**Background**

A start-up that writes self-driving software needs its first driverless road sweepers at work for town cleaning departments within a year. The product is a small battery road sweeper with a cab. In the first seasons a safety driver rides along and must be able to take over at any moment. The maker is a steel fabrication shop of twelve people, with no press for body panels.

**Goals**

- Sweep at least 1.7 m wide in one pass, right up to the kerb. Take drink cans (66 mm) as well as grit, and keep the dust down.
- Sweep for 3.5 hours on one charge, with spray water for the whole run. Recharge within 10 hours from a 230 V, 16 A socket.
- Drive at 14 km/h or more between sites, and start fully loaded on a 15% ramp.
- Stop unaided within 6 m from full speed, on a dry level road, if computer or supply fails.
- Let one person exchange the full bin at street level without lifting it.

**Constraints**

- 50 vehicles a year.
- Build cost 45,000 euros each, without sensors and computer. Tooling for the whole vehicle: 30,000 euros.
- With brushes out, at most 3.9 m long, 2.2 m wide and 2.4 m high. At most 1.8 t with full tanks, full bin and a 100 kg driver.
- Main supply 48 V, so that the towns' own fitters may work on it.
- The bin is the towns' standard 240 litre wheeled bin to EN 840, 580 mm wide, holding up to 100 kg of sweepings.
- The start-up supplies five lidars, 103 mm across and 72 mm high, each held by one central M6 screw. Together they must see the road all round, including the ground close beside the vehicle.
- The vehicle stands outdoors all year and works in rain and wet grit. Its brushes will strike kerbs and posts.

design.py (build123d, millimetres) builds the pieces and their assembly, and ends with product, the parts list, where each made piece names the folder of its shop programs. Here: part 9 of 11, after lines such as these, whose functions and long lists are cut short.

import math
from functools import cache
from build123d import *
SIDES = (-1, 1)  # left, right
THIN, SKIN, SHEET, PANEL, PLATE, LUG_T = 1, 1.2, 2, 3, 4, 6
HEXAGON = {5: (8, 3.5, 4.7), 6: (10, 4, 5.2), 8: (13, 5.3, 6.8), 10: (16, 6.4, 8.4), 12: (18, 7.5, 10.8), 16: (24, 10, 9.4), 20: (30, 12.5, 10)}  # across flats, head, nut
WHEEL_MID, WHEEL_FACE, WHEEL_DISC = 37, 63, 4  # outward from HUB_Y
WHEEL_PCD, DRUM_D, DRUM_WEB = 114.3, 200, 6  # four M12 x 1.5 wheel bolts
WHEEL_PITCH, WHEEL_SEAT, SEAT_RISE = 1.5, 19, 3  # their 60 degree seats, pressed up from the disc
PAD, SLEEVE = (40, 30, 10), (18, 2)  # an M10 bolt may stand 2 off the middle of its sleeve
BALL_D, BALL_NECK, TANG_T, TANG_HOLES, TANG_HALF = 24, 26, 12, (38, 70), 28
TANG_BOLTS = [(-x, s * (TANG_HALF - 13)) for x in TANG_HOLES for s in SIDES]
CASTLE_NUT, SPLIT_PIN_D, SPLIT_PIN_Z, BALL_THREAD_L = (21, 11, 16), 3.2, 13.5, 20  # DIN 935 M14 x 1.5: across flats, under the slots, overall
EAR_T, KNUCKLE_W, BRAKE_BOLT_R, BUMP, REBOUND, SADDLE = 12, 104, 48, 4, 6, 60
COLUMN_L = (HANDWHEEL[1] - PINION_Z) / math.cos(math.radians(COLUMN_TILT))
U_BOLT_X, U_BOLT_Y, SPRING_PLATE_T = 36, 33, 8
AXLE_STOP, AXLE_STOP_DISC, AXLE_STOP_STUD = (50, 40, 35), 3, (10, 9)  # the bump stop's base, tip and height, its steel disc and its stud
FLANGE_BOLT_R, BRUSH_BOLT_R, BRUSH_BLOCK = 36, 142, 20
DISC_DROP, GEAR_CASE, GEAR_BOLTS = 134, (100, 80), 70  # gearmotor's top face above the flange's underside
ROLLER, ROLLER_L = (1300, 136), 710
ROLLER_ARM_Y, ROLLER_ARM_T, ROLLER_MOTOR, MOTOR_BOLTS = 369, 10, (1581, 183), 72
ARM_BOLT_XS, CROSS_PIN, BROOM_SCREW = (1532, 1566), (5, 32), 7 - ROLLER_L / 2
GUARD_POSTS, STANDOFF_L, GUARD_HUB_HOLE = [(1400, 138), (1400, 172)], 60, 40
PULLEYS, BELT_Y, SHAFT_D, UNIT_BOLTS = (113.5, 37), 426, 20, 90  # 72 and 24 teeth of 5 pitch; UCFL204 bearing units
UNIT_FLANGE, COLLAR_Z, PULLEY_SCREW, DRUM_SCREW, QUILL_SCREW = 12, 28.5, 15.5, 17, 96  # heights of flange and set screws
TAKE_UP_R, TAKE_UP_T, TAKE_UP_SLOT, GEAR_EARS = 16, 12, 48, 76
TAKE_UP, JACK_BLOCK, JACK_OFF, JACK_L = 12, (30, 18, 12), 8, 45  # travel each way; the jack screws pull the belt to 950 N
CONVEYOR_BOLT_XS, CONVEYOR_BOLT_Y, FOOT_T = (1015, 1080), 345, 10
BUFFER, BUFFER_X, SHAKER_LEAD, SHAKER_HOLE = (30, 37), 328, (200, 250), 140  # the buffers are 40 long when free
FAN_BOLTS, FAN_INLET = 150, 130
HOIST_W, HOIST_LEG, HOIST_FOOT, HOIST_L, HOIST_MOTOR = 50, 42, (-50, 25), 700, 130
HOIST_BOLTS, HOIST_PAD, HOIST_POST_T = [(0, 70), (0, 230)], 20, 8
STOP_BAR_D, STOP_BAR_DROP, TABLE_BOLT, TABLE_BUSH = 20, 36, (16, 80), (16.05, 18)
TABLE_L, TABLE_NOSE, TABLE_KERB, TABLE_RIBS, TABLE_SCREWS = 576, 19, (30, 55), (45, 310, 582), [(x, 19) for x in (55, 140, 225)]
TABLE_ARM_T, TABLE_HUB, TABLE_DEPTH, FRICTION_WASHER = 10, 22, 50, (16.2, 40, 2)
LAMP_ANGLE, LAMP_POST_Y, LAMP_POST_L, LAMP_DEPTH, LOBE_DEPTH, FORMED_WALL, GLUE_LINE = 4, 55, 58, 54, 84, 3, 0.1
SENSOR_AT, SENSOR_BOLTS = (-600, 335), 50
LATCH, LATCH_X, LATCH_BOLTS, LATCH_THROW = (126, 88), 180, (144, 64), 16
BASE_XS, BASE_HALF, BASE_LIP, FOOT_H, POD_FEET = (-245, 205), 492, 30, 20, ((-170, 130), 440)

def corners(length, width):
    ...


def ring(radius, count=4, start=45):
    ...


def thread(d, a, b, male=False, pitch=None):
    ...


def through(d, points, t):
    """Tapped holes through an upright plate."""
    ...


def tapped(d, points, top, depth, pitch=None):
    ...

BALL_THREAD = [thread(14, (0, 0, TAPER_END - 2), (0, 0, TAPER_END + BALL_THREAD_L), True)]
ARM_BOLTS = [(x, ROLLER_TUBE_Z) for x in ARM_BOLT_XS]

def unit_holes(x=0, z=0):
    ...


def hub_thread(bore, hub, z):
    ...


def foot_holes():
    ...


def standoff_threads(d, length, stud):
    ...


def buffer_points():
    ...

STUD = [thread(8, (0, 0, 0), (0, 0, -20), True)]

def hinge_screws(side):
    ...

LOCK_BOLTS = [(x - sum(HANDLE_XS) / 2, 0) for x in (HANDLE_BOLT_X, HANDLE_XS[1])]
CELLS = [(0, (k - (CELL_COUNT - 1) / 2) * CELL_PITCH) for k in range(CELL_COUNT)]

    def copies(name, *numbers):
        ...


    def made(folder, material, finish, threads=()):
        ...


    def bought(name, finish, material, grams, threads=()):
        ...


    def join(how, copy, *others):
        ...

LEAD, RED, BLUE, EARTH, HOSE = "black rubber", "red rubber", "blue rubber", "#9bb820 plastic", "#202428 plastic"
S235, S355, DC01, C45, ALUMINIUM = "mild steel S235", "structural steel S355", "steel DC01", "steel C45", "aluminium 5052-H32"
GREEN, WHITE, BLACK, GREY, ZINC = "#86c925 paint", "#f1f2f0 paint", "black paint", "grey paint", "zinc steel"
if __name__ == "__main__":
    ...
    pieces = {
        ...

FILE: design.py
        "Pinion": bought("rack and pinion steering gear with tie rods, 132 travel, 2.5 turns", "bright steel", "steel 16MnCr5", 170),

        "Set screw": {"bought": "ISO4026 M6x6"},
        "Tie rod": bought("rack and pinion steering gear with tie rods, 132 travel, 2.5 turns", BLACK, "steel", 620),
        "Tie rod stud": bought("rack and pinion steering gear with tie rods, 132 travel, 2.5 turns", ZINC, "alloy steel", 135, BALL_THREAD),
        "Bolt M10x25": {"bought": "ISO4017 M10x25"},
        "Knuckle web": made("knuckle_web", S355, BLACK, tapped(10, ring(BRAKE_BOLT_R), EAR_T / 2, EAR_T)),
        "Stub axle": made("stub_axle", "alloy steel 42CrMo4", BLACK, [thread(20, (0, 0, 80), (0, 0, 104), True)]),
        "Knuckle ear": made("knuckle_ear", S355, BLACK),
        "Steering arm": made("steering_arm", S355, BLACK),
        "Right steering arm": made("right_steering_arm", S355, BLACK),
        "Ball joint housing": bought("four-bolt load-carrying ball joint, ball 30, taper 18 at 1:10, M14 x 1.5", BLACK, "forged steel", 390, tapped(10, TANG_BOLTS, TANG_T / 2, TANG_T)),
        "Ball joint stud": bought("four-bolt load-carrying ball joint, ball 30, taper 18 at 1:10, M14 x 1.5", ZINC, "alloy steel", 190, BALL_THREAD),
        "Castle nut": bought("castle nut DIN 935 M14 x 1.5", ZINC, "steel", 26, tapped(14, [(0, 0)], CASTLE_NUT[2], CASTLE_NUT[2])),
        "Split pin": bought("split pin ISO 1234 3.2 x 25", ZINC, "steel", 1.7),
        "Lock nut M12": {"bought": "ISO7040 M12"},
        "Bolt M10x20": {"bought": "ISO4017 M10x20"},
        "Front brake": bought("hydraulic drum brake 180 x 35, back plate with shoes and cylinder", BLACK, "steel", 2200),
        "Bolt M8x16": {"bought": "ISO4017 M8x16"},
        "Front hub": made("front_hub", C45, ZINC, tapped(12, ring(WHEEL_PCD / 2), WHEEL_FACE - DRUM_WEB, 12, WHEEL_PITCH)),
        "Inner cup": bought("wheel bearing with taper rollers L68149 / L68110, 35 x 59.13 x 15.9", "ground steel", "bearing steel 100Cr6", 55),
        "Inner cone": bought("wheel bearing with taper rollers L68149 / L68110, 35 x 59.13 x 15.9", "ground steel", "bearing steel 100Cr6", 115),
        "Bearing cup": bought("wheel bearing with taper rollers, 25 x 52 x 16.25, as ISO 355 3CC", "ground steel", "bearing steel 100Cr6", 50),
        "Bearing cone": bought("wheel bearing with taper rollers, 25 x 52 x 16.25, as ISO 355 3CC", "ground steel", "bearing steel 100Cr6", 100),
        "Hub seal": bought("rotary shaft seal 45 x 60 x 7, NBR", "black rubber", "rubber NBR", 18),
        "Washer M20": {"bought": "ISO7089 M20"},
        "Hub nut": {"bought": "ISO4035 M20x1.5"},
        "Hub cap": bought("pressed grease cap 52", "dark grey paint", "steel", 60),
        "Push rod case": bought("electric linear actuator 12 V, 1500 N, 6 mm/s, stroke 50, two adjustable end switches inside, eye plain or slotted 25, IP65", "aluminium", "aluminium and steel", 680),
        "Push rod ram": bought("electric linear actuator 12 V, 1500 N, 6 mm/s, stroke 50, two adjustable end switches inside, eye plain or slotted 25, IP65", "chrome", "stainless steel", 217),
        "Eye pin": bought("grooved clevis pin 6 h9, grip 27", ZINC, C45, 7),
        "E-clip 5": {"bought": "DIN6799 5"},
        "Leaf spring": bought("four-leaf spring 50 x 7 with bushed eye and shackle, 500 kg", BLACK, "spring steel", 4550),
        "Axle bump stop": bought("conical rubber bump stop 50 x 35, progressive, 70 Shore A, stud M10 x 9", "black rubber", "rubber NR", 110, [thread(AXLE_STOP_STUD[0], (0, 0, 0), (0, 0, AXLE_STOP_STUD[1]), True)]),
        "Axle housing": bought("electric drive axle with 48 V 3 kW motor, spring-applied 32 N m motor brake, 28:1 gearbox, differential and drum brakes", BLACK, "steel and aluminium", 34000),
        "Traction motor": bought("electric drive axle with 48 V 3 kW motor, spring-applied 32 N m motor brake, 28:1 gearbox, differential and drum brakes", "aluminium", "aluminium, copper and steel", 21000),
        "Motor brake": bought("electric drive axle with 48 V 3 kW motor, spring-applied 32 N m motor brake, 28:1 gearbox, differential and drum brakes", BLACK, "steel and copper", 4200),
        "Half shaft": bought("electric drive axle with 48 V 3 kW motor, spring-applied 32 N m motor brake, 28:1 gearbox, differential and drum brakes", "dark grey paint", "steel", 3900, tapped(12, ring(WHEEL_PCD / 2), WHEEL_FACE - DRUM_WEB, 12, WHEEL_PITCH)),
        "Spring plate": made("spring_plate", S235, ZINC),
        "U-bolt": bought("U-bolt M10 x 62 x 125, grade 8.8", ZINC, "steel", 180, [thread(10, (s * U_BOLT_X, 0, 60), (s * U_BOLT_X, 0, 89), True) for s in SIDES]),
        "Lock nut M10": {"bought": "ISO7040 M10"},
        "Brake actuator": bought("electro-hydraulic brake unit 12 V 300 W, two circuits, open to the pedal when dead", "aluminium", "aluminium", 4800),
        "Parking actuator": bought("electric parking brake cable puller 12 V 150 W", "black plastic", "PA6-GF30", 1700),
        "Water pump": bought("diaphragm pump 12 V 60 W, 5 l/min, 2 bar, with strainer and bypass", "black plastic", "PP and steel", 1400),
        "Bolt M6x12": {"bought": "ISO4017 M6x12"},
        "Pickup door": made("pickup_door", S235, BLACK),
        "Side skirt": made("side_skirt", "rubber NR", "black rubber"),
        "Side clamp strip": made("side_clamp_strip", S235, ZINC),
        "Bolt M6x16": {"bought": "ISO4017 M6x16"},
        "Roller cross tube": made("roller_cross_tube", S235, BLACK),
        "Pivot boss": made("pivot_boss", S235, BLACK),
        "Roller tube cap": made("roller_tube_cap", S235, BLACK, through(10, ARM_BOLTS, ROLLER_ARM_T)),
        "Roller motor arm": made("roller_motor_arm", S235, BLACK, through(10, unit_holes(*ROLLER), ROLLER_ARM_T) + through(8, GUARD_POSTS, ROLLER_ARM_T)),
        "Roller crank": made("roller_crank", S235, BLACK),
        "Roller motor": bought("dc motor 48 V 750 W, 1500 rpm, IP65, face mounting", BLACK, "steel and copper", 8800, tapped(8, ring(MOTOR_BOLTS / 2), 0, 14)),
        "Roller motor shaft": bought("dc motor 48 V 750 W, 1500 rpm, IP65, face mounting", "bright steel", "steel", 310),
        "Bearing unit housing": bought("two-bolt flange bearing, 20 bore, bolts at 90, with a set screw", "green paint", "cast iron", 388),
        "Bearing unit ring": bought("two-bolt flange bearing, 20 bore, bolts at 90, with a set screw", "bright steel", "bearing steel 100Cr6", 72, hub_thread(SHAFT_D, 28, COLLAR_Z)),
        "Washer M10": {"bought": "ISO7089 M10"},
        "Roller shaft": made("roller_shaft", C45, "bright steel"),
        "Roller brush": bought("main broom 270 x 710, polypropylene tufts on a tube, one hub for cross pin and set screw", "#26282c plastic", "PP", 6200, hub_thread(SHAFT_D, 40, BROOM_SCREW)),
        "Roller pulley": bought("timing pulley 5M GT, 72 teeth, for a 15 belt, bore 20, hub for cross pin and set screw", "aluminium", "aluminium", 550, hub_thread(SHAFT_D, 34, PULLEY_SCREW)),
        "Motor pulley": bought("flanged timing pulley 5M GT, 24 teeth, for a 15 belt, bore 14, with keyway and set screw", "bright steel", "steel", 190, hub_thread(14, 28, PULLEY_SCREW)),
        "Cross pin": bought("slotted spring pin ISO 8752 5 x 32, heavy duty, 17.54 kN", "blackened steel", "spring steel", 3),
        "Roller belt": bought("timing belt 5M GT, 815 long, 15 wide, glass cords", "black rubber", "rubber", 50),
        "Standoff": bought("hexagon standoff M8 x 60, male and female", ZINC, "steel", 64, standoff_threads(8, 60, 9)),
        "Belt guard": made("belt_guard", DC01, BLACK),
        "Bolt M8x12": {"bought": "ISO4017 M8x12"},
        "Roller arm": made("roller_arm", S235, BLACK, through(10, unit_holes(*ROLLER), ROLLER_ARM_T)),
        "Cross skirt": made("cross_skirt", "rubber NR", "black rubber"),
        "Cross clamp strip": made("cross_clamp_strip", S235, ZINC),
        "Flap bar": made("flap_bar", S235, BLACK),
        "Flap crank": made("flap_crank", S235, BLACK),
        "Flap rubber": made("flap_rubber", "rubber NR", "black rubber"),
        "Screw M5x16": {"bought": "ISO7380 M5x16"},
        "Flap rod ram": bought("electric linear actuator 12 V, 1500 N, 6 mm/s, stroke 50, two adjustable end switches inside, eye plain or slotted 25, IP65", "chrome", "stainless steel", 217),
        "Conveyor front": made("conveyor_front", DC01, GREY),
        "Conveyor side": made("conveyor_side", S235, GREY),
        "Chute roof": made("chute_roof", DC01, GREY),
        "Bin lid": made("bin_lid", DC01, GREY),
        "Conveyor foot": made("conveyor_foot", S235, GREY, tapped(10, foot_holes(), FOOT_T / 2, FOOT_T)),
        "Conveyor gusset": made("conveyor_gusset", S235, GREY),
        "Filter box": made("filter_box", DC01, GREY),
        "Filter end": made("filter_end", DC01, GREY),
        "Filter seat": made("filter_seat", DC01, GREY),
        "Dust drawer": made("dust_drawer", DC01, GREY),
        "Drawer front": made("drawer_front", DC01, GREY),
        "Dust spigot": made("dust_spigot", S235, BLACK),
        "Dust hose": bought("polyurethane suction hose with wire helix, bore 76, 860 long", HOSE, "TPU", 560) | {"flexible": True},
        "Hose clip": bought("worm-drive hose clip DIN 3017, 70 to 90, band 12", ZINC, "stainless steel", 35) | {"flexible": True},
        "Lid seal": bought("EPDM sponge strip 12 x 4, self-adhesive", "black rubber", "foam", 20),
        "Shaker frame": made("shaker_frame", ALUMINIUM, "aluminium", tapped(8, buffer_points(), LUG_T, LUG_T)),
        "Shaker buffer": bought("rubber buffer 30 x 40, stud and tapped hole M8, 40 Shore A, 30 N/mm", "black rubber", "rubber NR", 50, [thread(8, (0, 0, 0), (0, 0, -LUG_T), True), *tapped(8, [(0, 0)], BUFFER[1], 10)]),
        "Mount pad": made("mount_pad", S235, BLACK, tapped(10, [(0, 0)], PAD[2] / 2, PAD[2])),
        "Bin seal": bought("strip brush seal 6 x 20, self-adhesive", "black plastic", "PA6", 190),
        "Fill sensor": bought("ultrasonic level sensor 12 V, stud mount, IP67", "black plastic", "PBT", 25, STUD),
        "Boot pad": made("boot_pad", S235, GREY, tapped(10, [(0, y) for y, _ in unit_holes()], TAKE_UP_T / 2, TAKE_UP_T)),
        "Take-up plate": made("take_up_plate", S235, ZINC, tapped(10, [(0, y) for y, _ in unit_holes()], TAKE_UP_T / 2, TAKE_UP_T) + tapped(8, [(s * GEAR_EARS, 0) for s in SIDES], TAKE_UP_T / 2, TAKE_UP_T)),
        "Clinch stud": bought("self-clinching flush-head stud M8 x 30", ZINC, "steel", 11, [thread(8, (0, 0, 5), (0, 0, 30), True)]),
        "Washer M8": {"bought": "ISO7089 M8"},
        "Jack block": made("jack_block", S235, GREY, tapped(8, [(0, 0)], JACK_BLOCK[2] / 2, JACK_BLOCK[2])),
        "Bolt M8x25": {"bought": "ISO4017 M8x25"},
        "Lock nut M8": {"bought": "ISO7040 M8"},
        "Drum tube": made("drum_tube", S235, GREY),
        "Drum end": made("drum_end", S235, GREY, hub_thread(SHAFT_D, 36, DRUM_SCREW)),
        "Drum lagging": bought("rubber drum lagging sleeve 60 x 70 x 440, grooved for a guide strip", "black rubber", "rubber NR", 520),
        "Boot shaft": made("boot_shaft", C45, "bright steel"),
        "Head shaft": made("head_shaft", C45, "bright steel"),
        "Conveyor belt": bought("rubber belt 474 x 3060 with hinged lacing, a guide strip and flexible flights 79", "black rubber", "rubber", 9500),
        "Conveyor back": made("conveyor_back", DC01, GREY),
        "Conveyor gearmotor": bought("hollow-shaft gear motor 48 V 380 W, 20:1, 150 rpm, 18 N m", BLACK, "aluminium and steel", 5600),
        "Conveyor quill": bought("hollow-shaft gear motor 48 V 380 W, 20:1, 150 rpm, 18 N m", "bright steel", C45, 400, hub_thread(SHAFT_D, 32, QUILL_SCREW)),
        "Filter shaker": bought("vibration motor 48 V 100 W, 3000 rpm, 400 N", "blue paint", "aluminium", 2400),
        "Panel filter": bought("pleated panel filter 305 x 500 x 76, 3 m2, in a soft polyurethane frame", "#d8d2b8 plastic", "polyester", 1600),
        "Filter lid": made("filter_lid", ALUMINIUM, GREY),
        "Fan housing": bought("centrifugal dust fan with its motor, 48 V 440 W, 3000 rpm", BLACK, "steel", 6400, tapped(6, corners(FAN_BOLTS, FAN_BOLTS), 8, 8)),
        "Fan wheel": bought("centrifugal dust fan with its motor, 48 V 440 W, 3000 rpm", "aluminium", "aluminium", 900),
        "Star knob": bought("star knob 40 with stud M10 x 16", "black plastic", "PA6", 40, [thread(10, (0, 0, 0), (0, 0, -16), True)]),
        "Side cross tube": made("side_cross_tube", S235, BLACK),
        "Side link": made("side_link", S235, BLACK),
        "Link tie": made("link_tie", S235, BLACK),
        "Top link lug": made("top_link_lug", S235, BLACK),
        "Side lug": made("side_lug", S235, BLACK),
        "Side horn": made("side_horn", S235, BLACK),
        "Side arm": made("side_arm", S235, BLACK),
        "Side motor plate": made("side_motor_plate", S235, BLACK),
        "Disc gearmotor": bought("right-angle gear motor 48 V 250 W, 25:1, 100 rpm, 18 N m, IP65", BLACK, "aluminium and steel", 3900, tapped(8, corners(GEAR_BOLTS, GEAR_BOLTS), 0, 16)),
        "Disc spindle": bought("right-angle gear motor 48 V 250 W, 25:1, 100 rpm, 18 N m, IP65", "bright steel", C45, 420, [thread(8, (0, 0, 1), (0, 0, 21))]),
        "Key": bought("parallel key DIN 6885 A 6 x 6 x 25", "bright steel", C45, 7),
        "Disc flange": made("disc_flange", C45, ZINC, tapped(8, ring(FLANGE_BOLT_R), 10, 10)),
        "End washer": made("end_washer", S235, ZINC),
        "Brush plate": made("brush_plate", S235, GREY),
        "Side brush": bought("gutter brush 560, polypropylene tufts on a ring with M8 inserts", "#e2bd1e plastic", "PP", 2300, tapped(8, ring(BRUSH_BOLT_R), 0, 14)),
        "Battery tray": made("battery_tray", S235, BLACK),
        "Battery grid": made("battery_grid", S235, BLACK),
        "Battery block": bought("LiFePO4 battery 12.8 V 280 Ah, for four in series, with 250 A BMS: cell protection, balancer, thermistors and isolated CAN", "#3a3d40 plastic", "LiFePO4 cells and ABS", 27000),
        "Pole boot": bought("insulating battery pole boot 22", "black rubber", "rubber EPDM", 7),
        "Battery clamp": made("battery_clamp", S235, ZINC),
        "Hold-down rod": {"bought": "ROD M8x280"},
        "Water tank": made("water_tank", "HDPE", "#e9e9df plastic"),
        "Tank outlet": bought("push-in tank connector for a 20 hole, with a socket for 10 mm tube", "black rubber", "rubber EPDM", 15),
        "Tank cap": bought("push-in filler cap for a 50 hole, with breather", "blue plastic", "TPE", 40),
        "Level sender": bought("push-in ultrasonic level sender 12 V for a 50 hole, with overflow spigot", "black plastic", "TPE", 90),
        "Tank strap": made("tank_strap", S235, ZINC),
        "Hoist column": bought("electric linear actuator as a lifting column, 12 V, 1500 N, 15 mm/s, stroke 420, self-locking, with hold-to-run buttons", BLACK, "aluminium and steel", 3300, [thread(10, (x, HOIST_W / 2 + HOIST_PAD, z), (x, HOIST_W / 2, z)) for x, z in HOIST_BOLTS]),
        "Hoist leg": bought("electric linear actuator as a lifting column, 12 V, 1500 N, 15 mm/s, stroke 420, self-locking, with hold-to-run buttons", "aluminium", "aluminium and steel", 2000, hub_thread(STOP_BAR_D, HOIST_W, -STOP_BAR_DROP)),
        "Stop bar": made("stop_bar", C45, ZINC),
        "Platform plate": made("platform_plate", ALUMINIUM, "aluminium"),
        "Platform arm": made("platform_arm", S355, ZINC, through(8, TABLE_SCREWS, TABLE_ARM_T)),
        "Platform bush": bought("wrapped bush ISO 3547 16 x 18 x 10, steel-backed PTFE", "bronze", "steel", 4),
        "Chock bearer": made("chock_bearer", ALUMINIUM, "aluminium"),
        "Chock ramp": made("chock_ramp", ALUMINIUM, "aluminium"),
        "Chock lug": made("chock_lug", ALUMINIUM, "aluminium"),
        "Platform rib": made("platform_rib", "aluminium 6061-T6", "aluminium"),
        "Friction washer": bought("polyamide washer 16.2 x 40 x 2", "white plastic", "PA6", 2),
        "Bolt M16x80": bought("hexagon bolt ISO 4014 M16 x 80, class 10.9, plain for 42", ZINC, "alloy steel", 160, [thread(16, (0, 0, -42), (0, 0, -TABLE_BOLT[1]), True)]),
        "Lock nut M16": bought("thin nylon-insert lock nut M16, 14.2 high", ZINC, "steel", 26, tapped(16, [(0, 0)], HEXAGON[16][2], HEXAGON[16][2])),
        "Safety edge": bought("pressure-sensitive safety edge 24 x 25 x 600, self-adhesive, 8k2", "black rubber", "rubber EPDM", 210),
        "Guard sensor": bought("RFID safety sensor 12 V, range 20, stud mount, IP67, with self-adhesive tag", "yellow plastic", "PBT", 30, STUD),
        "Tether hook": bought("snap hook with a 24 mouth, for a 4 mm wire rope", ZINC, "stainless steel", 40),
        "Lock nut M6": {"bought": "ISO7040 M6"},
        "Cab floor": made("cab_floor", DC01, GREY),
        "Door sill": made("door_sill", S235, WHITE),
        "Bumper": made("bumper", S235, GREEN),
        "Bumper cap": made("bumper_cap", S235, GREEN),
        "Front pillar": made("front_pillar", S235, GREEN),
        "Rear pillar": made("rear_pillar", S235, GREEN),
        "Slant rail": made("slant_rail", S235, WHITE),
        "Waist rail": made("waist_rail", S235, WHITE),
        "Arch rail": made("arch_rail", S235, BLACK),
        "Roof rail": made("roof_rail", S235, GREEN),
        "Cab header": made("cab_header", S235, GREEN),
        "Seat box": made("seat_box", S235, GREY),
        "Cab wall": made("cab_wall", DC01, WHITE),
        "Cab panel": made("cab_panel", S235, WHITE),
        "Cab roof": made("cab_roof", DC01, GREEN),
        "Cab quarter": made("cab_quarter", DC01, WHITE),
        "Cab sill": made("cab_sill", DC01, GREEN),
        "Screen side strip": made("screen_side_strip", DC01, BLACK),
        "Screen cross strip": made("screen_cross_strip", DC01, BLACK),
        "Screen band": made("screen_band", DC01, BLACK),
        "Marker plate": made("marker_plate", S235, GREEN),
        "Mirror cheek": made("mirror_cheek", DC01, GREEN),
        "Mirror seat": made("mirror_seat", DC01, GREEN),
        "Striker": made("striker", S235, GREEN),
        "Dash": made("dash", S235, BLACK),
        "Sensor bracket": made("sensor_bracket", S235, BLACK),
        "Grommet": bought("wiring grommet for a 56 hole, bore 48, sheet to 2 mm", "black rubber", "rubber EPDM", 7),
        "Windscreen": bought("curved laminated safety windscreen 6 mm", "clear", "glass", 21000),
        "Amber lamp": bought("round amber LED lamp 70, 12 V 3 W", "#f07f13 plastic", "PC", 90, STUD),
        "Wiper motor": bought("oscillating wiper motor 12 V 40 W with park switch", BLACK, "zinc and steel", 1390, tapped(6, [(s * LAMP_POST_Y, 0) for s in SIDES], 0, 14)),
        "Wiper spindle": bought("oscillating wiper motor 12 V 40 W with park switch", ZINC, "steel", 110, [thread(8, (0, 0, 87.5), (0, 0, 98), True)]),
        "Lamp post": bought("hexagon standoff M6 x 58, male and female", ZINC, "steel", 39, standoff_threads(6, 58, 12)),
        "Lamp housing": made("lamp_housing", "ABS", "silver paint"),
        "Headlamp": bought("round LED headlamp 90, 12 V 18 W", "chrome", "PC and aluminium", 320, STUD),
        "Large washer M6": bought("large washer ISO 7093 6.4 x 18 x 1.6", ZINC, "steel", 2.8),
        "Wiper arm": bought("wiper arm with 600 blade", BLACK, "steel and rubber", 450),
        "Bumper sensor": bought("solid-state ranging sensor 12 V 6 W, IP67", "#d9dadb plastic", "aluminium", 450, [thread(6, (s * SENSOR_BOLTS / 2, 0, 0), (s * SENSOR_BOLTS / 2, 0, 12)) for s in SIDES]),
        "Horn": bought("disc horn 12 V 48 W, stud mount", BLACK, "steel", 280, STUD),
        "Display": bought("dash display 7 inch with key switch and mode keys, 12 V 6 W", "black plastic", "ABS", 700),
        "Stop button": bought("emergency stop button 22 mm, 40 mm head, twist release, 2 NC", "red plastic", "PA6", 56, [thread(22, (0, 0, -13), (0, 0, -0.5), True, 1.5)]),
        "Stop button nut": bought("fixing ring M22 x 1.5", "grey plastic", "PA6", 4, [thread(22, (0, 0, 0), (0, 0, 6), False, 1.5)]),
        "Inverter": bought("inverter 48 V to 230 V 1000 W", "#ee7d16 paint", "aluminium", 3200),
        "Breaker box": bought("distribution box with 30 mA residual-current breaker and service socket", "light grey paint", "ABS", 900),
        "Extinguisher": bought("powder fire extinguisher 2 kg in its wall bracket", "red paint", "steel", 3600),
        "Computer": bought("fanless vehicle computer 12 V 200 W with GPU and inertial unit, on dampers", "aluminium", "aluminium", 7500),
        "Network switch": bought("Ethernet switch 12 V, 16 powered ports", BLACK, "steel", 800),
        "Washer M6": bought("serrated lock washer DIN 6798 A 6.4, under the earth lug", ZINC, "spring steel", 0.8),
        "Computer cover": made("computer_cover", DC01, "light grey paint"),
        "Seat": bought("driver's seat with headrest, slides and seat switch", "#4a4a4c plastic", "steel, foam and vinyl", 16000),
        "Satellite antenna": bought("GNSS survey antenna 150, stud mount", "white plastic", "ASA", 380, STUD),
        "Large washer M10": bought("large washer ISO 7093 10.5 x 30 x 2.5", ZINC, "steel", 12),
        "Bolt M10x100": {"bought": "ISO4017 M10x100"},
        "Steering column": bought("power steering column with 12 V 360 W motor, 16:1 worm gearbox, universal joint, torque and angle sensors", BLACK, "steel and aluminium", 9500),
        "Column shaft": bought("power steering column with 12 V 360 W motor, 16:1 worm gearbox, universal joint, torque and angle sensors", "bright steel", "steel", 2100, [thread(12, (0, 0, COLUMN_L - 36), (0, 0, COLUMN_L - 18), True)]),
        "Master cylinder": bought("floor brake pedal with tandem master cylinder 19, reservoir, return spring and stop switch", "aluminium", "aluminium", 1100),
        "Brake pedal": bought("floor brake pedal with tandem master cylinder 19, reservoir, return spring and stop switch", BLACK, "steel", 450),
        "Pedal": bought("floor pedal with sealed three-wire potentiometer 5 kOhm, signal 10 to 90%", "black plastic", "PA6-GF30", 650),
        "Steering wheel": bought("steering wheel 340, square 14 hub", "black plastic", "steel and polyurethane", 1600),
        "Body upright": made("body_upright", S235, WHITE),
        "Cant rail": made("cant_rail", S235, WHITE),
        "Roof bow": made("roof_bow", S235, WHITE),
        "Body bottom rail": made("body_bottom_rail", S235, WHITE),
        "Body side": made("body_side", DC01, WHITE),
        "Body sill": made("body_sill", DC01, GREEN),
        "Arch flare": made("arch_flare", S235, GREEN),
        "Band strip": made("band_strip", S235, WHITE),
        "Quarter ledge": made("quarter_ledge", S235, WHITE),
        "Quarter panel": made("quarter_panel", DC01, WHITE),
        "Hatch stop": made("hatch_stop", DC01, "dark grey paint"),
        "Body front wall": made("body_front_wall", DC01, "dark grey paint"),
        "Wall panel": made("wall_panel", S235, GREY),
        "Board post": {"bought": "STANDOFF M3x12"},
        "Corner panel": made("corner_panel", DC01, WHITE),
        "Gate header": made("gate_header", S235, WHITE),
        "Rear gable": made("rear_gable", DC01, WHITE),
        "Body roof": made("body_roof", DC01, WHITE),
        "Eye beam": made("eye_beam", S355, WHITE),
        "Roof box": made("roof_box", DC01, WHITE),
        "Roof collar": made("roof_collar", S235, WHITE),
        "Traction controller": bought("AC motor controller 48 V 275 A with isolated CAN, hill hold and brake output", "aluminium", "aluminium", 4200),
        "Brush controller": bought("eight-channel dc motor controller 48 V, 30 A a channel, with fuses, current sensing and isolated CAN", "aluminium", "aluminium", 2600),
        "Converter": bought("isolated dc converter 48 V to 13.8 V 50 A", "aluminium", "aluminium", 1700),
        "Charger": bought("sealed battery charger 48 V 25 A, LiFePO4 curve to 57.6 V", "aluminium", "aluminium", 4800),
        "Auxiliary battery": bought("AGM battery 12 V 24 Ah in a wall holder with fuse and relay block", "black plastic", "lead and ABS", 8400),
        "Safety relay": bought("configurable two-channel safety relay 12 V with watchdog, 12 inputs, four contacts in two groups", "yellow plastic", "PA6", 250),
        "Main fuse": bought("fuse 250 A 80 V, breaking 10 kA, in a covered holder", "black plastic", "PBT", 180),
        "Disconnect": bought("battery disconnect switch 48 V 300 A", "red plastic", "PA6", 450),
        "Contactor": bought("contactor 48 V 250 A, 12 V coil, with precharge resistor", "black plastic", "PBT", 650),
        "Branch fuses": bought("covered fuse box 80 V with negative bar, three fuses of 32 A", "black plastic", "PBT", 350),
        "Mains inlet": bought("flush inlet CEE 230 V 16 A, IP44, with gasket, sprung lid, lid contact and 30 mA residual-current breaker", "blue plastic", "PC", 350),
        "Actuator contactor": bought("contactor 12 V 50 A, 12 V coil, with mirror contact", "black plastic", "PBT", 220),
        "Body module": bought("sealed CAN power module 12 V 40 A: 12 switched outputs, 3 motor bridges on a supply pin of their own, 6 inputs", "aluminium", "aluminium", 450),
        "Control board": made("control_board", "FR4", "green plastic"),
        "Screw M3x6": {"bought": "ISO7380 M3x6"},
        "Board cover": made("board_cover", DC01, GREY),
        "Board seal": bought("EPDM sponge cable-entry strip 44 x 12, slit, self-adhesive", "black rubber", "foam", 12),
        "Tail lamp": bought("round red LED stop and tail lamp 95, 12 V 4 W", "red plastic", "PC", 140, STUD),
        "Rear indicator": bought("round amber LED indicator 95, 12 V 4 W", "#f07f13 plastic", "PC", 140, STUD),
        "Reversing lamp": bought("round LED reversing lamp 95 with beeper, 12 V 6 W", "white plastic", "PC", 160, STUD),
        "Rear camera": bought("wide-angle reversing camera 12 V 2 W, stud mount, IP67", "black plastic", "aluminium", 35, STUD),
        "Beacon": bought("amber teardrop LED beacon 195 x 130, 12 V 10 W, single bolt", "#f07f13 plastic", "PC", 480, STUD),
        "Dome antenna": bought("4G dome antenna 90, stud mount", "white plastic", "ASA", 200, STUD),
        "Lifting eye": bought("eye bolt DIN 580 M10", ZINC, "steel C15", 110, [thread(10, (0, 0, 0), (0, 0, -17), True)]),
        "Hatch": made("hatch", DC01, WHITE),
        "Louvre slat": made("louvre_slat", DC01, WHITE),
        "Hatch hinge leaf": bought("surface hinge 80 x 64, tapped M5 from behind", BLACK, "zinc", 130, tapped(5, hinge_screws(1), 7, 7)),
        "Hatch hinge flap": bought("surface hinge 80 x 64, tapped M5 from behind", BLACK, "zinc", 100, tapped(5, hinge_screws(-1), 7, 7)),
        "Screw M5x8": {"bought": "ISO7380 M5x8"},
        "Hatch latch": bought("flush paddle latch 125 x 87, sprung bolt, with lock", GREY, "stainless steel", 420, tapped(5, corners(*LATCH_BOLTS), -SKIN, 6.5)),
        "Latch bolt": bought("flush paddle latch 125 x 87, sprung bolt, with lock", "chrome", "steel", 60),
        "Wheeled bin": bought("wheeled bin 240 l to EN 840, without lid", "#2d6b3a plastic", "HDPE", 12500),
        "Gate skin": made("gate_skin", DC01, WHITE),
        "Gate foot bar": made("gate_foot_bar", S235, GREEN),
        "Gate edge bar": made("gate_edge_bar", S235, GREEN),
        "Gate stile": made("gate_stile", S235, GREEN),
        "Gate top bar": made("gate_top_bar", S235, GREEN),
        "Toggle keeper": bought("weld-on keeper for hook clamps", ZINC, S235, 25),
        "Door hinge leaf": bought("weld-on butt hinge 120 x 68 x 5", GREEN, S235, 260),
        "Door hinge flap": bought("weld-on butt hinge 120 x 68 x 5", WHITE, S235, 190),
        "Bin buffer": bought("EPDM sponge strip 25 x 25 x 300, self-adhesive", "black rubber", "foam", 30),
        "Gas spring tube": bought("gas spring 8/18, stroke 300, length 750, 300 N, with bushed eyes 6 x 20", BLACK, "steel", 230),
        "Gas spring rod": bought("gas spring 8/18, stroke 300, length 750, 300 N, with bushed eyes 6 x 20", "chrome", "steel", 130),
        "Toggle base": bought("weld-on over-centre hook clamp, 3 kN", ZINC, S235, 140),
        "Toggle hook": bought("weld-on over-centre hook clamp, 3 kN", "red paint", "steel", 170),
        "Pod base": made("pod_base", ALUMINIUM, BLACK),
        "Clinch nut M5": {"bought": "CLINCH M5"},
        "Pod base end": made("pod_base_end", ALUMINIUM, BLACK),
        "Lead grommet": bought("wiring grommet for a 14 hole, bore 8, sheet 3 mm", "black rubber", "rubber EPDM", 1.5),
        "Pod foot": bought("rubber buffer A 30 x 20, studs M8", "black rubber", "rubber NR", 45, [thread(8, (0, 0, 0), (0, 0, -20), True), thread(8, (0, 0, FOOT_H), (0, 0, FOOT_H + 20), True)]),
        "Lidar bracket": made("lidar_bracket", ALUMINIUM, BLACK),
        "Tilted lidar bracket": made("tilted_lidar_bracket", ALUMINIUM, BLACK),
        "Lidar body": bought("16-beam puck lidar 103 x 72, 12 V 8 W, Ethernet", "silver paint", "aluminium", 680, [thread(6, (0, 0, 0), (0, 0, 10))]),
        "Lidar window": bought("16-beam puck lidar 103 x 72, 12 V 8 W, Ethernet", "#14231d plastic", "PC", 150),
        "Camera": bought("vehicle camera 12 V 2 W, IP67", "black plastic", "aluminium", 160),
        "Pod bezel": made("pod_bezel", "ABS", "black plastic"),
        "Pod cover": made("pod_cover", ALUMINIUM, WHITE),
        "Pod cover end": made("pod_cover_end", ALUMINIUM, BLACK),
        "Left pod cap": made("left_pod_cap", "ABS", GREEN),
        "Right pod cap": made("right_pod_cap", "ABS", GREEN),
        "Door face": made("door_face", DC01, BLACK),
        "Door bow": made("door_bow", S235, WHITE),
        "Door stile": made("door_stile", S235, WHITE),
        "Door top bar": made("door_top_bar", S235, WHITE),
        "Door waist bar": made("door_waist_bar", S235, WHITE),
        "Door pull": bought("weld-on cranked tube handle 125 x 16", BLACK, S235, 180),
        "Door sleeve": made("door_sleeve", S235, WHITE),
        "Door foot bar": made("door_foot_bar", S235, WHITE),
        "Door slant bar": made("door_slant_bar", S235, WHITE),
        "Door rebate": made("door_rebate", DC01, BLACK),
        "Threshold": made("threshold", DC01, BLACK),
        "Door seal": bought("EPDM sponge D-profile 9 x 8, self-adhesive, 4 m", "black rubber", "foam", 90),
        "Door glass": bought("toughened door glass 4 mm with window cut-out", "clear", "glass", 3500),
        "Kerb glass": bought("toughened lower door glass 4 mm", "clear", "glass", 1900),
        "Door mirror": bought("folding door mirror, M6 foot", "black plastic", "ABS and glass", 260, [thread(6, (0, 0, 0), (0, 0, 12))]),
        "Screw M6x35": {"bought": "ISO7380 M6x35"},
        "Handle plate": made("handle_plate", S235, WHITE),
        "Door handle": bought("push-button door handle with lock barrel and plunger", "black plastic", "zinc", 320, [thread(6, (x, 0, 0), (x, 0, 14)) for x, _ in LOCK_BOLTS]),
        "Door button": bought("push-button door handle with lock barrel and plunger", "chrome", "zinc", 45),
        "Door lock": bought("sprung slam lock for cab doors, 16 throw, with trip lever and inside grip", ZINC, "steel", 480),
        "Lock bolt": bought("sprung slam lock for cab doors, 16 throw, with trip lever and inside grip", "chrome", "steel", 70),
        "Bolt M6x65": {"bought": "ISO4017 M6x65"},
        "Window frame": bought("bonded sliding window 626 x 446 with catch", BLACK, "aluminium", 1500),
        "Window seal": bought("bonded sliding window 626 x 446 with catch", "black rubber", "rubber EPDM", 40),
        "Window pane": bought("bonded sliding window 626 x 446 with catch", "clear", "glass", 1000),
        "Lift tube": made("lift_tube", S235, BLACK),
        "Swing web": made("swing_web", S235, BLACK),
        "Swing cheek": made("swing_cheek", S235, BLACK),
        "Spring post": made("spring_post", S235, BLACK),
        "Forearm top": made("forearm_top", S235, "#4d535a paint"),
        "Forearm side": made("forearm_side", S235, "#4d535a paint"),
        "Arm root plate": made("arm_root_plate", S235, "#4d535a paint"),
        "Head plate": made("head_plate", S235, "#4d535a paint"),
        "Spring ear": made("spring_ear", S235, "#4d535a paint"),
        "Forearm tie": made("forearm_tie", S235, "#4d535a paint"),
        "Swing spring": made("swing_spring", "spring steel", ZINC),
        "Drive guard": made("drive_guard", DC01, BLACK),
        "Nozzle stay": made("nozzle_stay", S235, BLACK),
        "Hose grommet": bought("wiring grommet for a 14 hole, bore 10, sheet 1.5 mm", "black rubber", "rubber EPDM", 1),
        "Nozzle": bought("flat-fan spray nozzle 0.4 l/min with 0.5 bar drip stop, M12 bulkhead body, push-in for 8 mm tube", "brass", "brass", 45, [thread(12, (0, 0, 0), (0, 0, -20), True)]),
        "Screw M8x20": {"bought": "ISO7380 M8x20"},
        "Disc spacer": made("disc_spacer", "aluminium 6061-T6", GREY),
        "Front brush": bought("gutter brush 750, polypropylene tufts on a ring with M8 inserts", "#26282c plastic", "PP", 3400, tapped(8, ring(BRUSH_BOLT_R), 0, 14)),
        "Bolt M8x45": {"bought": "ISO4017 M8x45"},
        "Brake drum": bought("brake drum 180 x 35, four holes on 114.3", "dark grey paint", "cast iron", 3300),
        "Rim": bought("steel wheel 12 x 4.00B with tubeless 8-ply tyre 145/70 R12, 530 kg", "silver paint", "steel", 4600),
        "Tyre": bought("steel wheel 12 x 4.00B with tubeless 8-ply tyre 145/70 R12, 530 kg", "black rubber", "rubber", 5200),
        "Wheel bolt": bought("wheel bolt M12 x 1.5 with 60 degree cone, grade 10.9", ZINC, "steel", 52, [thread(12, (0, 0, -7), (0, 0, -26), True, WHEEL_PITCH)]),
    }
    bodies = {
        "frame": ["Middle cross member-1"],
        "left upper wishbone": ["Upper wishbone-1", "Wishbone boss-1", *copies("Pivot bush", 1, 2), "Ball joint housing-3", *copies("Bolt M10x20", 1, 2, 3, 4)],
        "right upper wishbone": ["Upper wishbone-2", "Wishbone boss-2", *copies("Pivot bush", 3, 4), "Ball joint housing-4", *copies("Bolt M10x20", 5, 6, 7, 8)],
        "left damper": ["Damper tube-1", "Damper spring-1"],
        "right damper": ["Damper tube-2", "Damper spring-2"],
        "left damper rod": ["Damper rod-1", "Bump stop-1"],
        "right damper rod": ["Damper rod-2", "Bump stop-2"],
        "left lower wishbone": ["Lower wishbone-1", "Wishbone boss-3", *copies("Damper lug", 1, 2), *copies("Pivot bush", 5, 6), "Pivot pin-3", "E-clip 12-7", "Ball joint housing-1",
            *copies("Bolt M10x25", 3, 4, 5, 6)],
        "right lower wishbone": ["Lower wishbone-2", "Wishbone boss-4", *copies("Damper lug", 3, 4), *copies("Pivot bush", 7, 8), "Pivot pin-4", "E-clip 12-8", "Ball joint housing-2",
            *copies("Bolt M10x25", 7, 8, 9, 10)],
        "column": ["Bevel input-1", "Column shaft-1", "Steering wheel-1", "Lock nut M12-1"],
        "pinion": ["Bevel output-1", "Steering shaft-1", "Pinion-1", *copies("Set screw", 1, 2)],
        "rack": ["Rack-1"],
        "left tie rod": ["Tie rod-1"],
        "right tie rod": ["Tie rod-2"],
        "left knuckle": ["Tie rod stud-1", "Knuckle web-1", "Stub axle-1", "Knuckle ear-1", "Steering arm-1", *copies("Ball joint stud", 1, 3), *copies("Castle nut", 1, 3, 5), *copies("Split pin", 1, 3, 5),
            "Front brake-1", *copies("Bolt M10x20", 9, 10, 11, 12), "Inner cone-1", "Bearing cone-1", "Washer M20-1", *copies("Hub nut", 1, 3)],
        "right knuckle": ["Tie rod stud-2", "Knuckle web-2", "Stub axle-2", "Knuckle ear-2", "Right steering arm-1", *copies("Ball joint stud", 2, 4), *copies("Castle nut", 2, 4, 6), *copies("Split pin", 2, 4, 6),
            "Front brake-2", *copies("Bolt M10x20", 13, 14, 15, 16), "Inner cone-2", "Bearing cone-2", "Washer M20-2", *copies("Hub nut", 2, 4)],
        "left front wheel": ["Front hub-1", "Inner cup-1", "Bearing cup-1", "Hub seal-1", "Hub cap-1", "Brake drum-1", "Rim-1", "Tyre-1", *copies("Wheel bolt", 1, 2, 3, 4)],
        "right front wheel": ["Front hub-2", "Inner cup-2", "Bearing cup-2", "Hub seal-2", "Hub cap-2", "Brake drum-2", "Rim-2", "Tyre-2", *copies("Wheel bolt", 5, 6, 7, 8)],
        "roller push rod": ["Push rod case-1"],
        "roller ram": ["Push rod ram-1"],
        "left rear wheel": ["Half shaft-1", "Brake drum-3", "Rim-3", "Tyre-3", *copies("Wheel bolt", 9, 10, 11, 12)],
        "right rear wheel": ["Half shaft-2", "Brake drum-4", "Rim-4", "Tyre-4", *copies("Wheel bolt", 13, 14, 15, 16)],
        "roller lift": ["Roller cross tube-1", *copies("Pivot boss", 1, 2), "Roller tube cap-1", "Roller motor arm-1", "Roller crank-1", "Crank stub-2", "Clevis-5", *copies("Pivot bush", 9, 10, 11, 12),
            *copies("Washer M8", 1, 2, 3, 4),
            "Roller motor-1", *copies("Bolt M8x20", 5, 6, 7, 8), "Eye pin-2", "E-clip 5-2", *copies("Bearing unit housing", 1, 2), *copies("Washer M10", 1, 2, 3, 4),
            *copies("Bolt M10x25", 11, 12, 13, 14), "Roller belt-1", *copies("Standoff", 1, 2), "Belt guard-1", *copies("Bolt M8x12", 1, 2), "Roller arm-1", *copies("Bolt M10x20", 17, 18)],

        "roller rotor": ["Roller motor shaft-1", "Motor pulley-1", "Set screw-6"],
        "roller": [*copies("Bearing unit ring", 1, 2), "Roller shaft-1", "Roller brush-1", "Roller pulley-1", *copies("Set screw", 3, 4, 5, 7), *copies("Cross pin", 1, 2)],
        "boot drum": [*copies("Bearing unit ring", 3, 4), "Drum tube-1", "Drum lagging-1", *copies("Drum end", 1, 2), "Boot shaft-1", *copies("Set screw", 8, 9, 10, 11)],
        "head drum": [*copies("Bearing unit ring", 5, 6), "Drum tube-2", "Drum lagging-2", *copies("Drum end", 3, 4), "Head shaft-1", *copies("Set screw", *range(12, 17)), *copies("Cross pin", 3, 4),
            "Conveyor quill-1"],
        "fan": ["Fan wheel-1"],
        "litter flap": ["Flap bar-1", *copies("Clinch nut M5", 1, 2, 3), *copies("Flap crank", 1, 2), "Flap rubber-1", "Flap bar-2", *copies("Hatch hinge flap", 1, 2), *copies("Screw M5x16", *range(1, 8)),
            "Eye pin-4", "E-clip 5-4"],
        "flap push rod": ["Push rod case-2"],
        "flap ram": ["Flap rod ram-1"],
        "side lift": [*copies("Side link", 1, 2), *copies("Pivot boss", 3, 4, 5, 6), "Link tie-1", "Clevis-7", *copies("Pivot bush", 21, 22, 23, 24, 13, 14, 15, 16), "Eye pin-6", "E-clip 5-6"],
        "top link": ["Side link-3", *copies("Pivot boss", 7, 8), *copies("Pivot bush", 17, 18, 19, 20)],
        "side carrier": ["Side cross tube-1", *copies("Side lug", 1, 2, 3, 4), *copies("Side horn", 1, 2), *copies("Side arm", 1, 2), *copies("Side motor plate", 1, 2), *copies("Disc gearmotor", 1, 2),
            *copies("Bolt M8x20", *range(13, 21)), *copies("Pivot pin", 11, 12, 13), *copies("E-clip 12", 15, 16, 17)],
        "left side disc": ["Disc spindle-1", "Key-1", "Disc flange-1", "End washer-1", "Bolt M8x20-21", "Brush plate-1", "Side brush-1", *copies("Bolt M8x16", 1, 2, 3, 4, 9, 10, 11, 12)],
        "right side disc": ["Disc spindle-2", "Key-2", "Disc flange-2", "End washer-2", "Bolt M8x20-22", "Brush plate-2", "Side brush-2",
            *copies("Bolt M8x16", 5, 6, 7, 8, 13, 14, 15, 16)],
        "side push rod": ["Push rod case-3"],
        "side ram": ["Push rod ram-2"],
        "bin lift": [*copies("Hoist leg", 1, 2), "Stop bar-1", *copies("Set screw", 17, 18), *copies("Friction washer", 1, 2, 3, 4), *copies("Bolt M16x80", 1, 2), *copies("Lock nut M16", 1, 2)],
        "platform": ["Platform plate-1", *copies("Platform arm", 1, 2), *copies("Platform rib", 1, 2, 3), *copies("Bolt M8x12", *range(7, 13)), *copies("Platform bush", 1, 2),
                     *copies("Chock bearer", 1, 2, 3, 4), *copies("Eye pin", 7, 8), *copies("E-clip 5", 7, 8)],
        "chocks": ["Chock ramp-1", *copies("Chock lug", 1, 2)],
        "brake pedal": ["Brake pedal-1"],
        "wiper": ["Wiper spindle-1", "Wiper arm-1", "Lock nut M8-33"],
        "left hatch": ["Hatch-1", *copies("Louvre slat", *range(1, 11)), *copies("Hatch hinge flap", 3, 4), *copies("Screw M5x8", 5, 6, 7, 8, 21, 22, 23, 24), "Hatch latch-1"],
        "right hatch": ["Hatch-2", *copies("Louvre slat", *range(11, 21)), *copies("Hatch hinge flap", 5, 6), *copies("Screw M5x8", 9, 10, 11, 12, 25, 26, 27, 28), "Hatch latch-2"],
        "left latch": ["Latch bolt-1"],
        "right latch": ["Latch bolt-2"],
        "tailgate": ["Gate skin-1", "Bin stop-2", *copies("Gate foot bar", 1, 2), *copies("Gate edge bar", 1, 2), *copies("Gate stile", 1, 2), *copies("Gate top bar", 1, 2, 3), *copies("Clevis", 11, 12),
            *copies("Toggle keeper", 1, 2), *copies("Door hinge flap", 1, 2), "Bin buffer-1", *copies("Eye pin", 9, 10), *copies("E-clip 5", 9, 10)],
        "left gas spring": ["Gas spring tube-1"],
        "right gas spring": ["Gas spring tube-2"],
        "left gas rod": ["Gas spring rod-1"],
        "right gas rod": ["Gas spring rod-2"],
        "left hook": ["Toggle hook-1"],
        "right hook": ["Toggle hook-2"],
        "left door": ["Door face-1", "Door seal-1", "Door bow-1", "Door stile-1", "Door top bar-1", "Door waist bar-1", "Door pull-1", *copies("Door sleeve", 1, 2, 3, 4), "Door foot bar-1", "Door slant bar-1",
            *copies("Door hinge flap", 3, 4), "Door glass-1", "Kerb glass-1", "Door mirror-1", "Screw M6x35-1", "Handle plate-1", "Door handle-1", "Door lock-1",
            *copies("Bolt M6x65", 1, 2), "Window frame-1", "Window seal-1", "Window pane-1"],
        "right door": ["Door face-2", "Door seal-2", "Door bow-2", "Door stile-2", "Door top bar-2", "Door waist bar-2", "Door pull-2", *copies("Door sleeve", 5, 6, 7, 8), "Door foot bar-2", "Door slant bar-2",
            *copies("Door hinge flap", 5, 6), "Door glass-2", "Kerb glass-2", "Door mirror-2", "Screw M6x35-2", "Handle plate-2", "Door handle-2", "Door lock-2",
            *copies("Bolt M6x65", 3, 4), "Window frame-2", "Window seal-2", "Window pane-2"],
        "left lock": ["Lock bolt-1"],
        "left button": ["Door button-1"],
        "right lock": ["Lock bolt-2"],
        "right button": ["Door button-2"],
        "left window": ["Window pane-3"],
        "right window": ["Window pane-4"],
        "left arm lift": ["Lift tube-1", *copies("Pivot boss", 9, 10), "Crank stub-6", "Clevis-13", "Swing web-1", *copies("Swing cheek", 1, 2), "Spring post-1",
            *copies("Pivot bush", 25, 26, 27, 28), "Pivot pin-17", "E-clip 12-21", "Swing spring-1", "Eye pin-15", "E-clip 5-15"],
        "right arm lift": ["Lift tube-2", *copies("Pivot boss", 11, 12), "Crank stub-7", "Clevis-14", "Swing web-2", *copies("Swing cheek", 3, 4), "Spring post-2",
            *copies("Pivot bush", 29, 30, 31, 32), "Pivot pin-18", "E-clip 12-22", "Swing spring-2", "Eye pin-16", "E-clip 5-16"],
        "left forearm": ["Forearm top-1", *copies("Forearm side", 1, 2), "Arm root plate-1", "Pivot boss-13", "Head plate-1", "Spring ear-1", "Forearm tie-1", *copies("Pivot bush", 33, 34),
            "Disc gearmotor-3", "Drive guard-1", "Nozzle stay-1", "Hose grommet-1", "Nozzle-1", "Lock nut M12-2", *copies("Screw M8x20", 1, 2, 3, 4)],
        "right forearm": ["Forearm top-2", *copies("Forearm side", 3, 4), "Arm root plate-2", "Pivot boss-14", "Head plate-2", "Spring ear-2", "Forearm tie-2",
            *copies("Pivot bush", 35, 36), "Disc gearmotor-4", "Drive guard-2", "Nozzle stay-2", "Hose grommet-2", "Nozzle-2", "Lock nut M12-3", *copies("Screw M8x20", 5, 6, 7, 8)],
        "left front disc": ["Disc spindle-3", "Key-3", "Disc flange-3", "End washer-3", "Bolt M8x20-25", "Disc spacer-1", "Brush plate-3", "Front brush-1",
            *copies("Bolt M8x16", 17, 18, 19, 20), *copies("Bolt M8x45", 3, 4, 5, 6)],
        "right front disc": ["Disc spindle-4", "Key-4", "Disc flange-4", "End washer-4", "Bolt M8x20-26", "Disc spacer-2", "Brush plate-4", "Front brush-2",
            *copies("Bolt M8x16", 21, 22, 23, 24), *copies("Bolt M8x45", 7, 8, 9, 10)],
        "left push rod": ["Push rod case-4"],
        "right push rod": ["Push rod case-5"],
        "left ram": ["Push rod ram-3"],
        "right ram": ["Push rod ram-4"],
    }
    joins = [
        *join("weld", "Middle cross member-1", *copies("Front rail", 1, 2), *copies("Rear rail", 1, 2), *copies("Crush sleeve", 3, 4)),
        *join("weld", "Front rail-1", "Nose cross member-1", "Front tie-1", *copies("Bulkhead", 1, 2), *copies("Damper tower", 1, 2), "Lug tie-1", "Drop post-1", "Column plate-1",
            "Service plate-1"),
        *join("weld", "Front rail-2", "Nose cross member-1", "Front tie-1", *copies("Bulkhead", 1, 2), *copies("Damper tower", 3, 4), "Lug tie-1", "Drop post-2", "Column plate-1",
            "Service plate-1"),
        *join("weld", "Rear rail-1", "Tail cross member-1", *copies("Rear tie", 1, 2, 3), *copies("Outrigger", 1, 3), *copies("Crush sleeve", 11, 13), *copies("Spring hanger", 1, 2),
            *copies("Battery slide", 1, 2), "Wheel house-1", "Pickup side-1", "Mount pad-23"),
        *join("weld", "Rear rail-2", "Tail cross member-1", *copies("Rear tie", 1, 2, 3), *copies("Outrigger", 2, 4), *copies("Crush sleeve", 12, 14), *copies("Spring hanger", 3, 4),
            *copies("Battery slide", 1, 2), "Wheel house-2", "Pickup side-2", "Mount pad-24"),
        *join("weld", "Nose cross member-1", *copies("Crush sleeve", 1, 2), *copies("Pivot lug", *range(1, 9)), "Bevel plate-1", "Column plate-1"),
        *join("weld", "Tail cross member-1", *copies("Tail horn", 1, 2), *copies("Hoist post", 1, 2), *copies("Sensor bracket", 1, 2), "Bin deck-1", *copies("Wheel house", 1, 2)),
        *join("weld", "Tail horn-1", "Crush sleeve-9"),
        *join("weld", "Tail horn-2", "Crush sleeve-10"),
        *join("weld", "Front tie-1", "Service plate-1"),
        *join("weld", "Rear tie-1", "Battery slide-1"),
        *join("weld", "Rear tie-2", "Bin deck-1", *copies("Wheel house", 1, 2)),
        *join("weld", "Rear tie-3", *copies("Roller lug", 5, 6, 7, 8), "Crank stub-1", *copies("Spring hanger", 1, 3), "Bin deck-1"),
        *join("weld", "Outrigger-1", "Crush sleeve-5", "Battery slide-1"),
        *join("weld", "Outrigger-2", "Crush sleeve-6", "Battery slide-1"),
        *join("weld", "Outrigger-3", "Crush sleeve-7", "Wheel house-1"),
        *join("weld", "Outrigger-4", "Crush sleeve-8", "Wheel house-2"),
        *join("weld", "Bulkhead-1", *copies("Subframe web", 1, 2)),
        *join("weld", "Bulkhead-2", *copies("Subframe web", 1, 2)),
        *join("weld", "Front rail-1", "Subframe web-1"),
        *join("weld", "Front rail-2", "Subframe web-2"),
        *join("weld", "Lug tie-1", *copies("Roller lug", 1, 2, 3, 4), *copies("Top link lug", 1, 2), "Crank stub-3"),
        *join("weld", "Crank stub-3", "Clevis-3"),
        *join("weld", "Drop post-1", "Clevis-1"),
        *join("weld", "Drop post-2", "Clevis-2"),
        *join("weld", "Crank stub-1", "Clevis-4"),
        *join("press", "Service plate-1", *copies("Clinch nut M6", *range(1, 7))),
        *join("rests", "Bin deck-1", "Wheeled bin-1"),
        *join("weld", "Bin deck-1", "Bin stop-1"),
        *join("glue", "Tail cross member-1", "Safety edge-1"),
        *join("linked", "Wheeled bin-1", "Tether hook-1"),
        *join("weld", "Wheel house-1", *copies("Tank bearer", 1, 2)),
        *join("weld", "Wheel house-2", *copies("Tank bearer", 3, 4)),
        *join("press", "Pickup side-1", *copies("Clinch nut M6", 7, 8, 9)),
        *join("weld", "Pickup side-1", "Pickup hood-1", "Pickup front-1"),
        *join("press", "Pickup side-2", *copies("Clinch nut M6", 10, 11, 12)),
        *join("weld", "Pickup side-2", "Pickup hood-1", "Pickup front-2"),
        *join("press", "Pickup hood-1", *copies("Clinch nut M6", 13, 14, 15)),
        *join("weld", "Pickup hood-1", "Pickup front-1", "Pickup front-2", *copies("Dust spigot", 1, 2)),
        *join("weld", "Pickup front-2", "Clevis-6"),
        *join("weld", "Flap bar-1", *copies("Flap crank", 1, 2)),
        *join("press", "Flap bar-1", *copies("Clinch nut M5", 1, 2, 3)),
        *join("weld", "Upper wishbone-1", "Wishbone boss-1"),
        *join("weld", "Upper wishbone-2", "Wishbone boss-2"),
        *join("press", "Wishbone boss-1", *copies("Pivot bush", 1, 2)),
        *join("press", "Wishbone boss-2", *copies("Pivot bush", 3, 4)),
        *join("weld", "Lower wishbone-1", "Wishbone boss-3", *copies("Damper lug", 1, 2)),
        *join("weld", "Lower wishbone-2", "Wishbone boss-4", *copies("Damper lug", 3, 4)),
        *join("press", "Wishbone boss-3", *copies("Pivot bush", 5, 6)),
        *join("press", "Wishbone boss-4", *copies("Pivot bush", 7, 8)),
        *join("weld", "Knuckle web-1", "Stub axle-1", "Knuckle ear-1", "Steering arm-1"),
        *join("weld", "Knuckle web-2", "Stub axle-2", "Knuckle ear-2", "Right steering arm-1"),
        *join("press", "Front hub-1", "Inner cup-1", "Bearing cup-1", "Hub seal-1", "Hub cap-1"),
        *join("press", "Front hub-2", "Inner cup-2", "Bearing cup-2", "Hub seal-2", "Hub cap-2"),
        *join("press", "Pickup door-1", *copies("Clinch nut M6", 16, 17, 18)),
        *join("press", "Pickup door-2", *copies("Clinch nut M6", 19, 20, 21)),
        *join("weld", "Roller cross tube-1", *copies("Pivot boss", 1, 2), "Roller tube cap-1", "Roller motor arm-1", "Roller crank-1"),
        *join("press", "Pivot boss-1", *copies("Pivot bush", 9, 10)),
        *join("press", "Pivot boss-2", *copies("Pivot bush", 11, 12)),
        *join("weld", "Crank stub-2", "Roller crank-1", "Clevis-5"),
        *join("press", "Roller shaft-1", *copies("Cross pin", 1, 2)),
        *join("press", "Roller brush-1", "Cross pin-1"),
        *join("press", "Roller pulley-1", "Cross pin-2"),
        *join("weld", "Conveyor front-1", *copies("Conveyor side", 1, 2), "Filter box-1"),
        *join("press", "Conveyor side-1", *copies("Clinch nut M6", 22, 23, 24), *copies("Clinch stud", 1, 2)),
        *join("weld", "Conveyor side-1", "Chute roof-1", "Bin lid-1", "Conveyor foot-1", "Conveyor gusset-1", "Filter box-1", "Boot pad-1", "Jack block-1"),
        *join("press", "Conveyor side-2", *copies("Clinch nut M6", 25, 26, 27), *copies("Clinch stud", 3, 4)),
        *join("weld", "Conveyor side-2", "Chute roof-1", "Bin lid-1", "Conveyor foot-2", "Conveyor gusset-2", "Filter box-1", "Boot pad-2", "Jack block-2"),
        *join("weld", "Chute roof-1", "Bin lid-1"),
        *join("glue", "Bin lid-1", "Bin seal-1"),
        *join("weld", "Conveyor foot-1", "Conveyor gusset-1"),
        *join("weld", "Conveyor foot-2", "Conveyor gusset-2"),
        *join("weld", "Filter box-1", "Filter end-1", "Filter end-2", "Filter seat-1", *copies("Dust spigot", 3, 4)),
        *join("weld", "Filter seat-1", "Filter end-1", "Filter end-2"),
        *join("weld", "Filter end-1", *copies("Mount pad", 1, 2, 6)),
        *join("weld", "Filter end-2", *copies("Mount pad", 3, 4, 5)),
        *join("weld", "Dust drawer-1", "Drawer front-1"),
        *join("weld", "Dust drawer-2", "Drawer front-2"),
        *join("glue", "Filter lid-1", "Lid seal-1"),
        *join("snap", "Filter lid-1", "Lead grommet-1"),
        *[[f"Dust hose-{k % 2 + 1}", f"{other}-{k + 1}", how] for k in range(4) for other, how in (("Dust spigot", "press"), ("Hose clip", "clamp"))],
        *join("weld", "Drum tube-1", *copies("Drum end", 1, 2)),
        *join("weld", "Drum tube-2", *copies("Drum end", 3, 4)),
        *join("glue", "Drum tube-1", "Drum lagging-1"),
        *join("glue", "Drum tube-2", "Drum lagging-2"),
        *join("press", "Drum end-3", "Cross pin-3"),
        *join("press", "Head shaft-1", *copies("Cross pin", 3, 4)),
        *join("press", "Conveyor quill-1", "Cross pin-4"),
        *join("weld", "Side cross tube-1", *copies("Side lug", 1, 2, 3, 4), *copies("Side horn", 1, 2), *copies("Side arm", 1, 2)),
        *join("weld", "Link tie-1", *copies("Side link", 1, 2), "Clevis-7"),
        *join("weld", "Side link-1", *copies("Pivot boss", 3, 5)),
        *join("weld", "Side link-2", *copies("Pivot boss", 4, 6)),
        *join("weld", "Side link-3", *copies("Pivot boss", 7, 8)),
        *join("press", "Pivot boss-5", *copies("Pivot bush", 13, 14)),
        *join("press", "Pivot boss-6", *copies("Pivot bush", 15, 16)),
        *join("press", "Pivot boss-7", *copies("Pivot bush", 17, 18)),
        *join("press", "Pivot boss-8", *copies("Pivot bush", 19, 20)),
        *join("press", "Pivot boss-3", *copies("Pivot bush", 21, 22)),
        *join("press", "Pivot boss-4", *copies("Pivot bush", 23, 24)),
        *join("weld", "Side arm-1", "Side motor plate-1"),
        *join("weld", "Side arm-2", "Side motor plate-2"),
        *join("weld", "Battery tray-1", "Battery grid-1"),
        *join("snap", "Water tank-1", "Tank outlet-1", "Tank cap-1", "Level sender-1"),
        *join("snap", "Water tank-2", "Tank outlet-2", "Tank cap-2", "Level sender-2"),
        *[[f"Battery block-{n // 2 + 1}", f"Pole boot-{n + 1}", "press"] for n in range(2 * len(CELLS))],
        *join("weld", "Platform plate-1", *copies("Platform rib", 1, 2, 3), *copies("Chock bearer", 2, 3)),
        *join("weld", "Platform rib-3", *copies("Chock bearer", 1, 2, 3, 4)),
        *join("weld", "Chock ramp-1", *copies("Chock lug", 1, 2)),
        *join("press", "Platform arm-1", "Platform bush-1"),
        *join("press", "Platform arm-2", "Platform bush-2"),
        *join("snap", "Cab floor-1", *copies("Grommet", 1, 3, 4)),
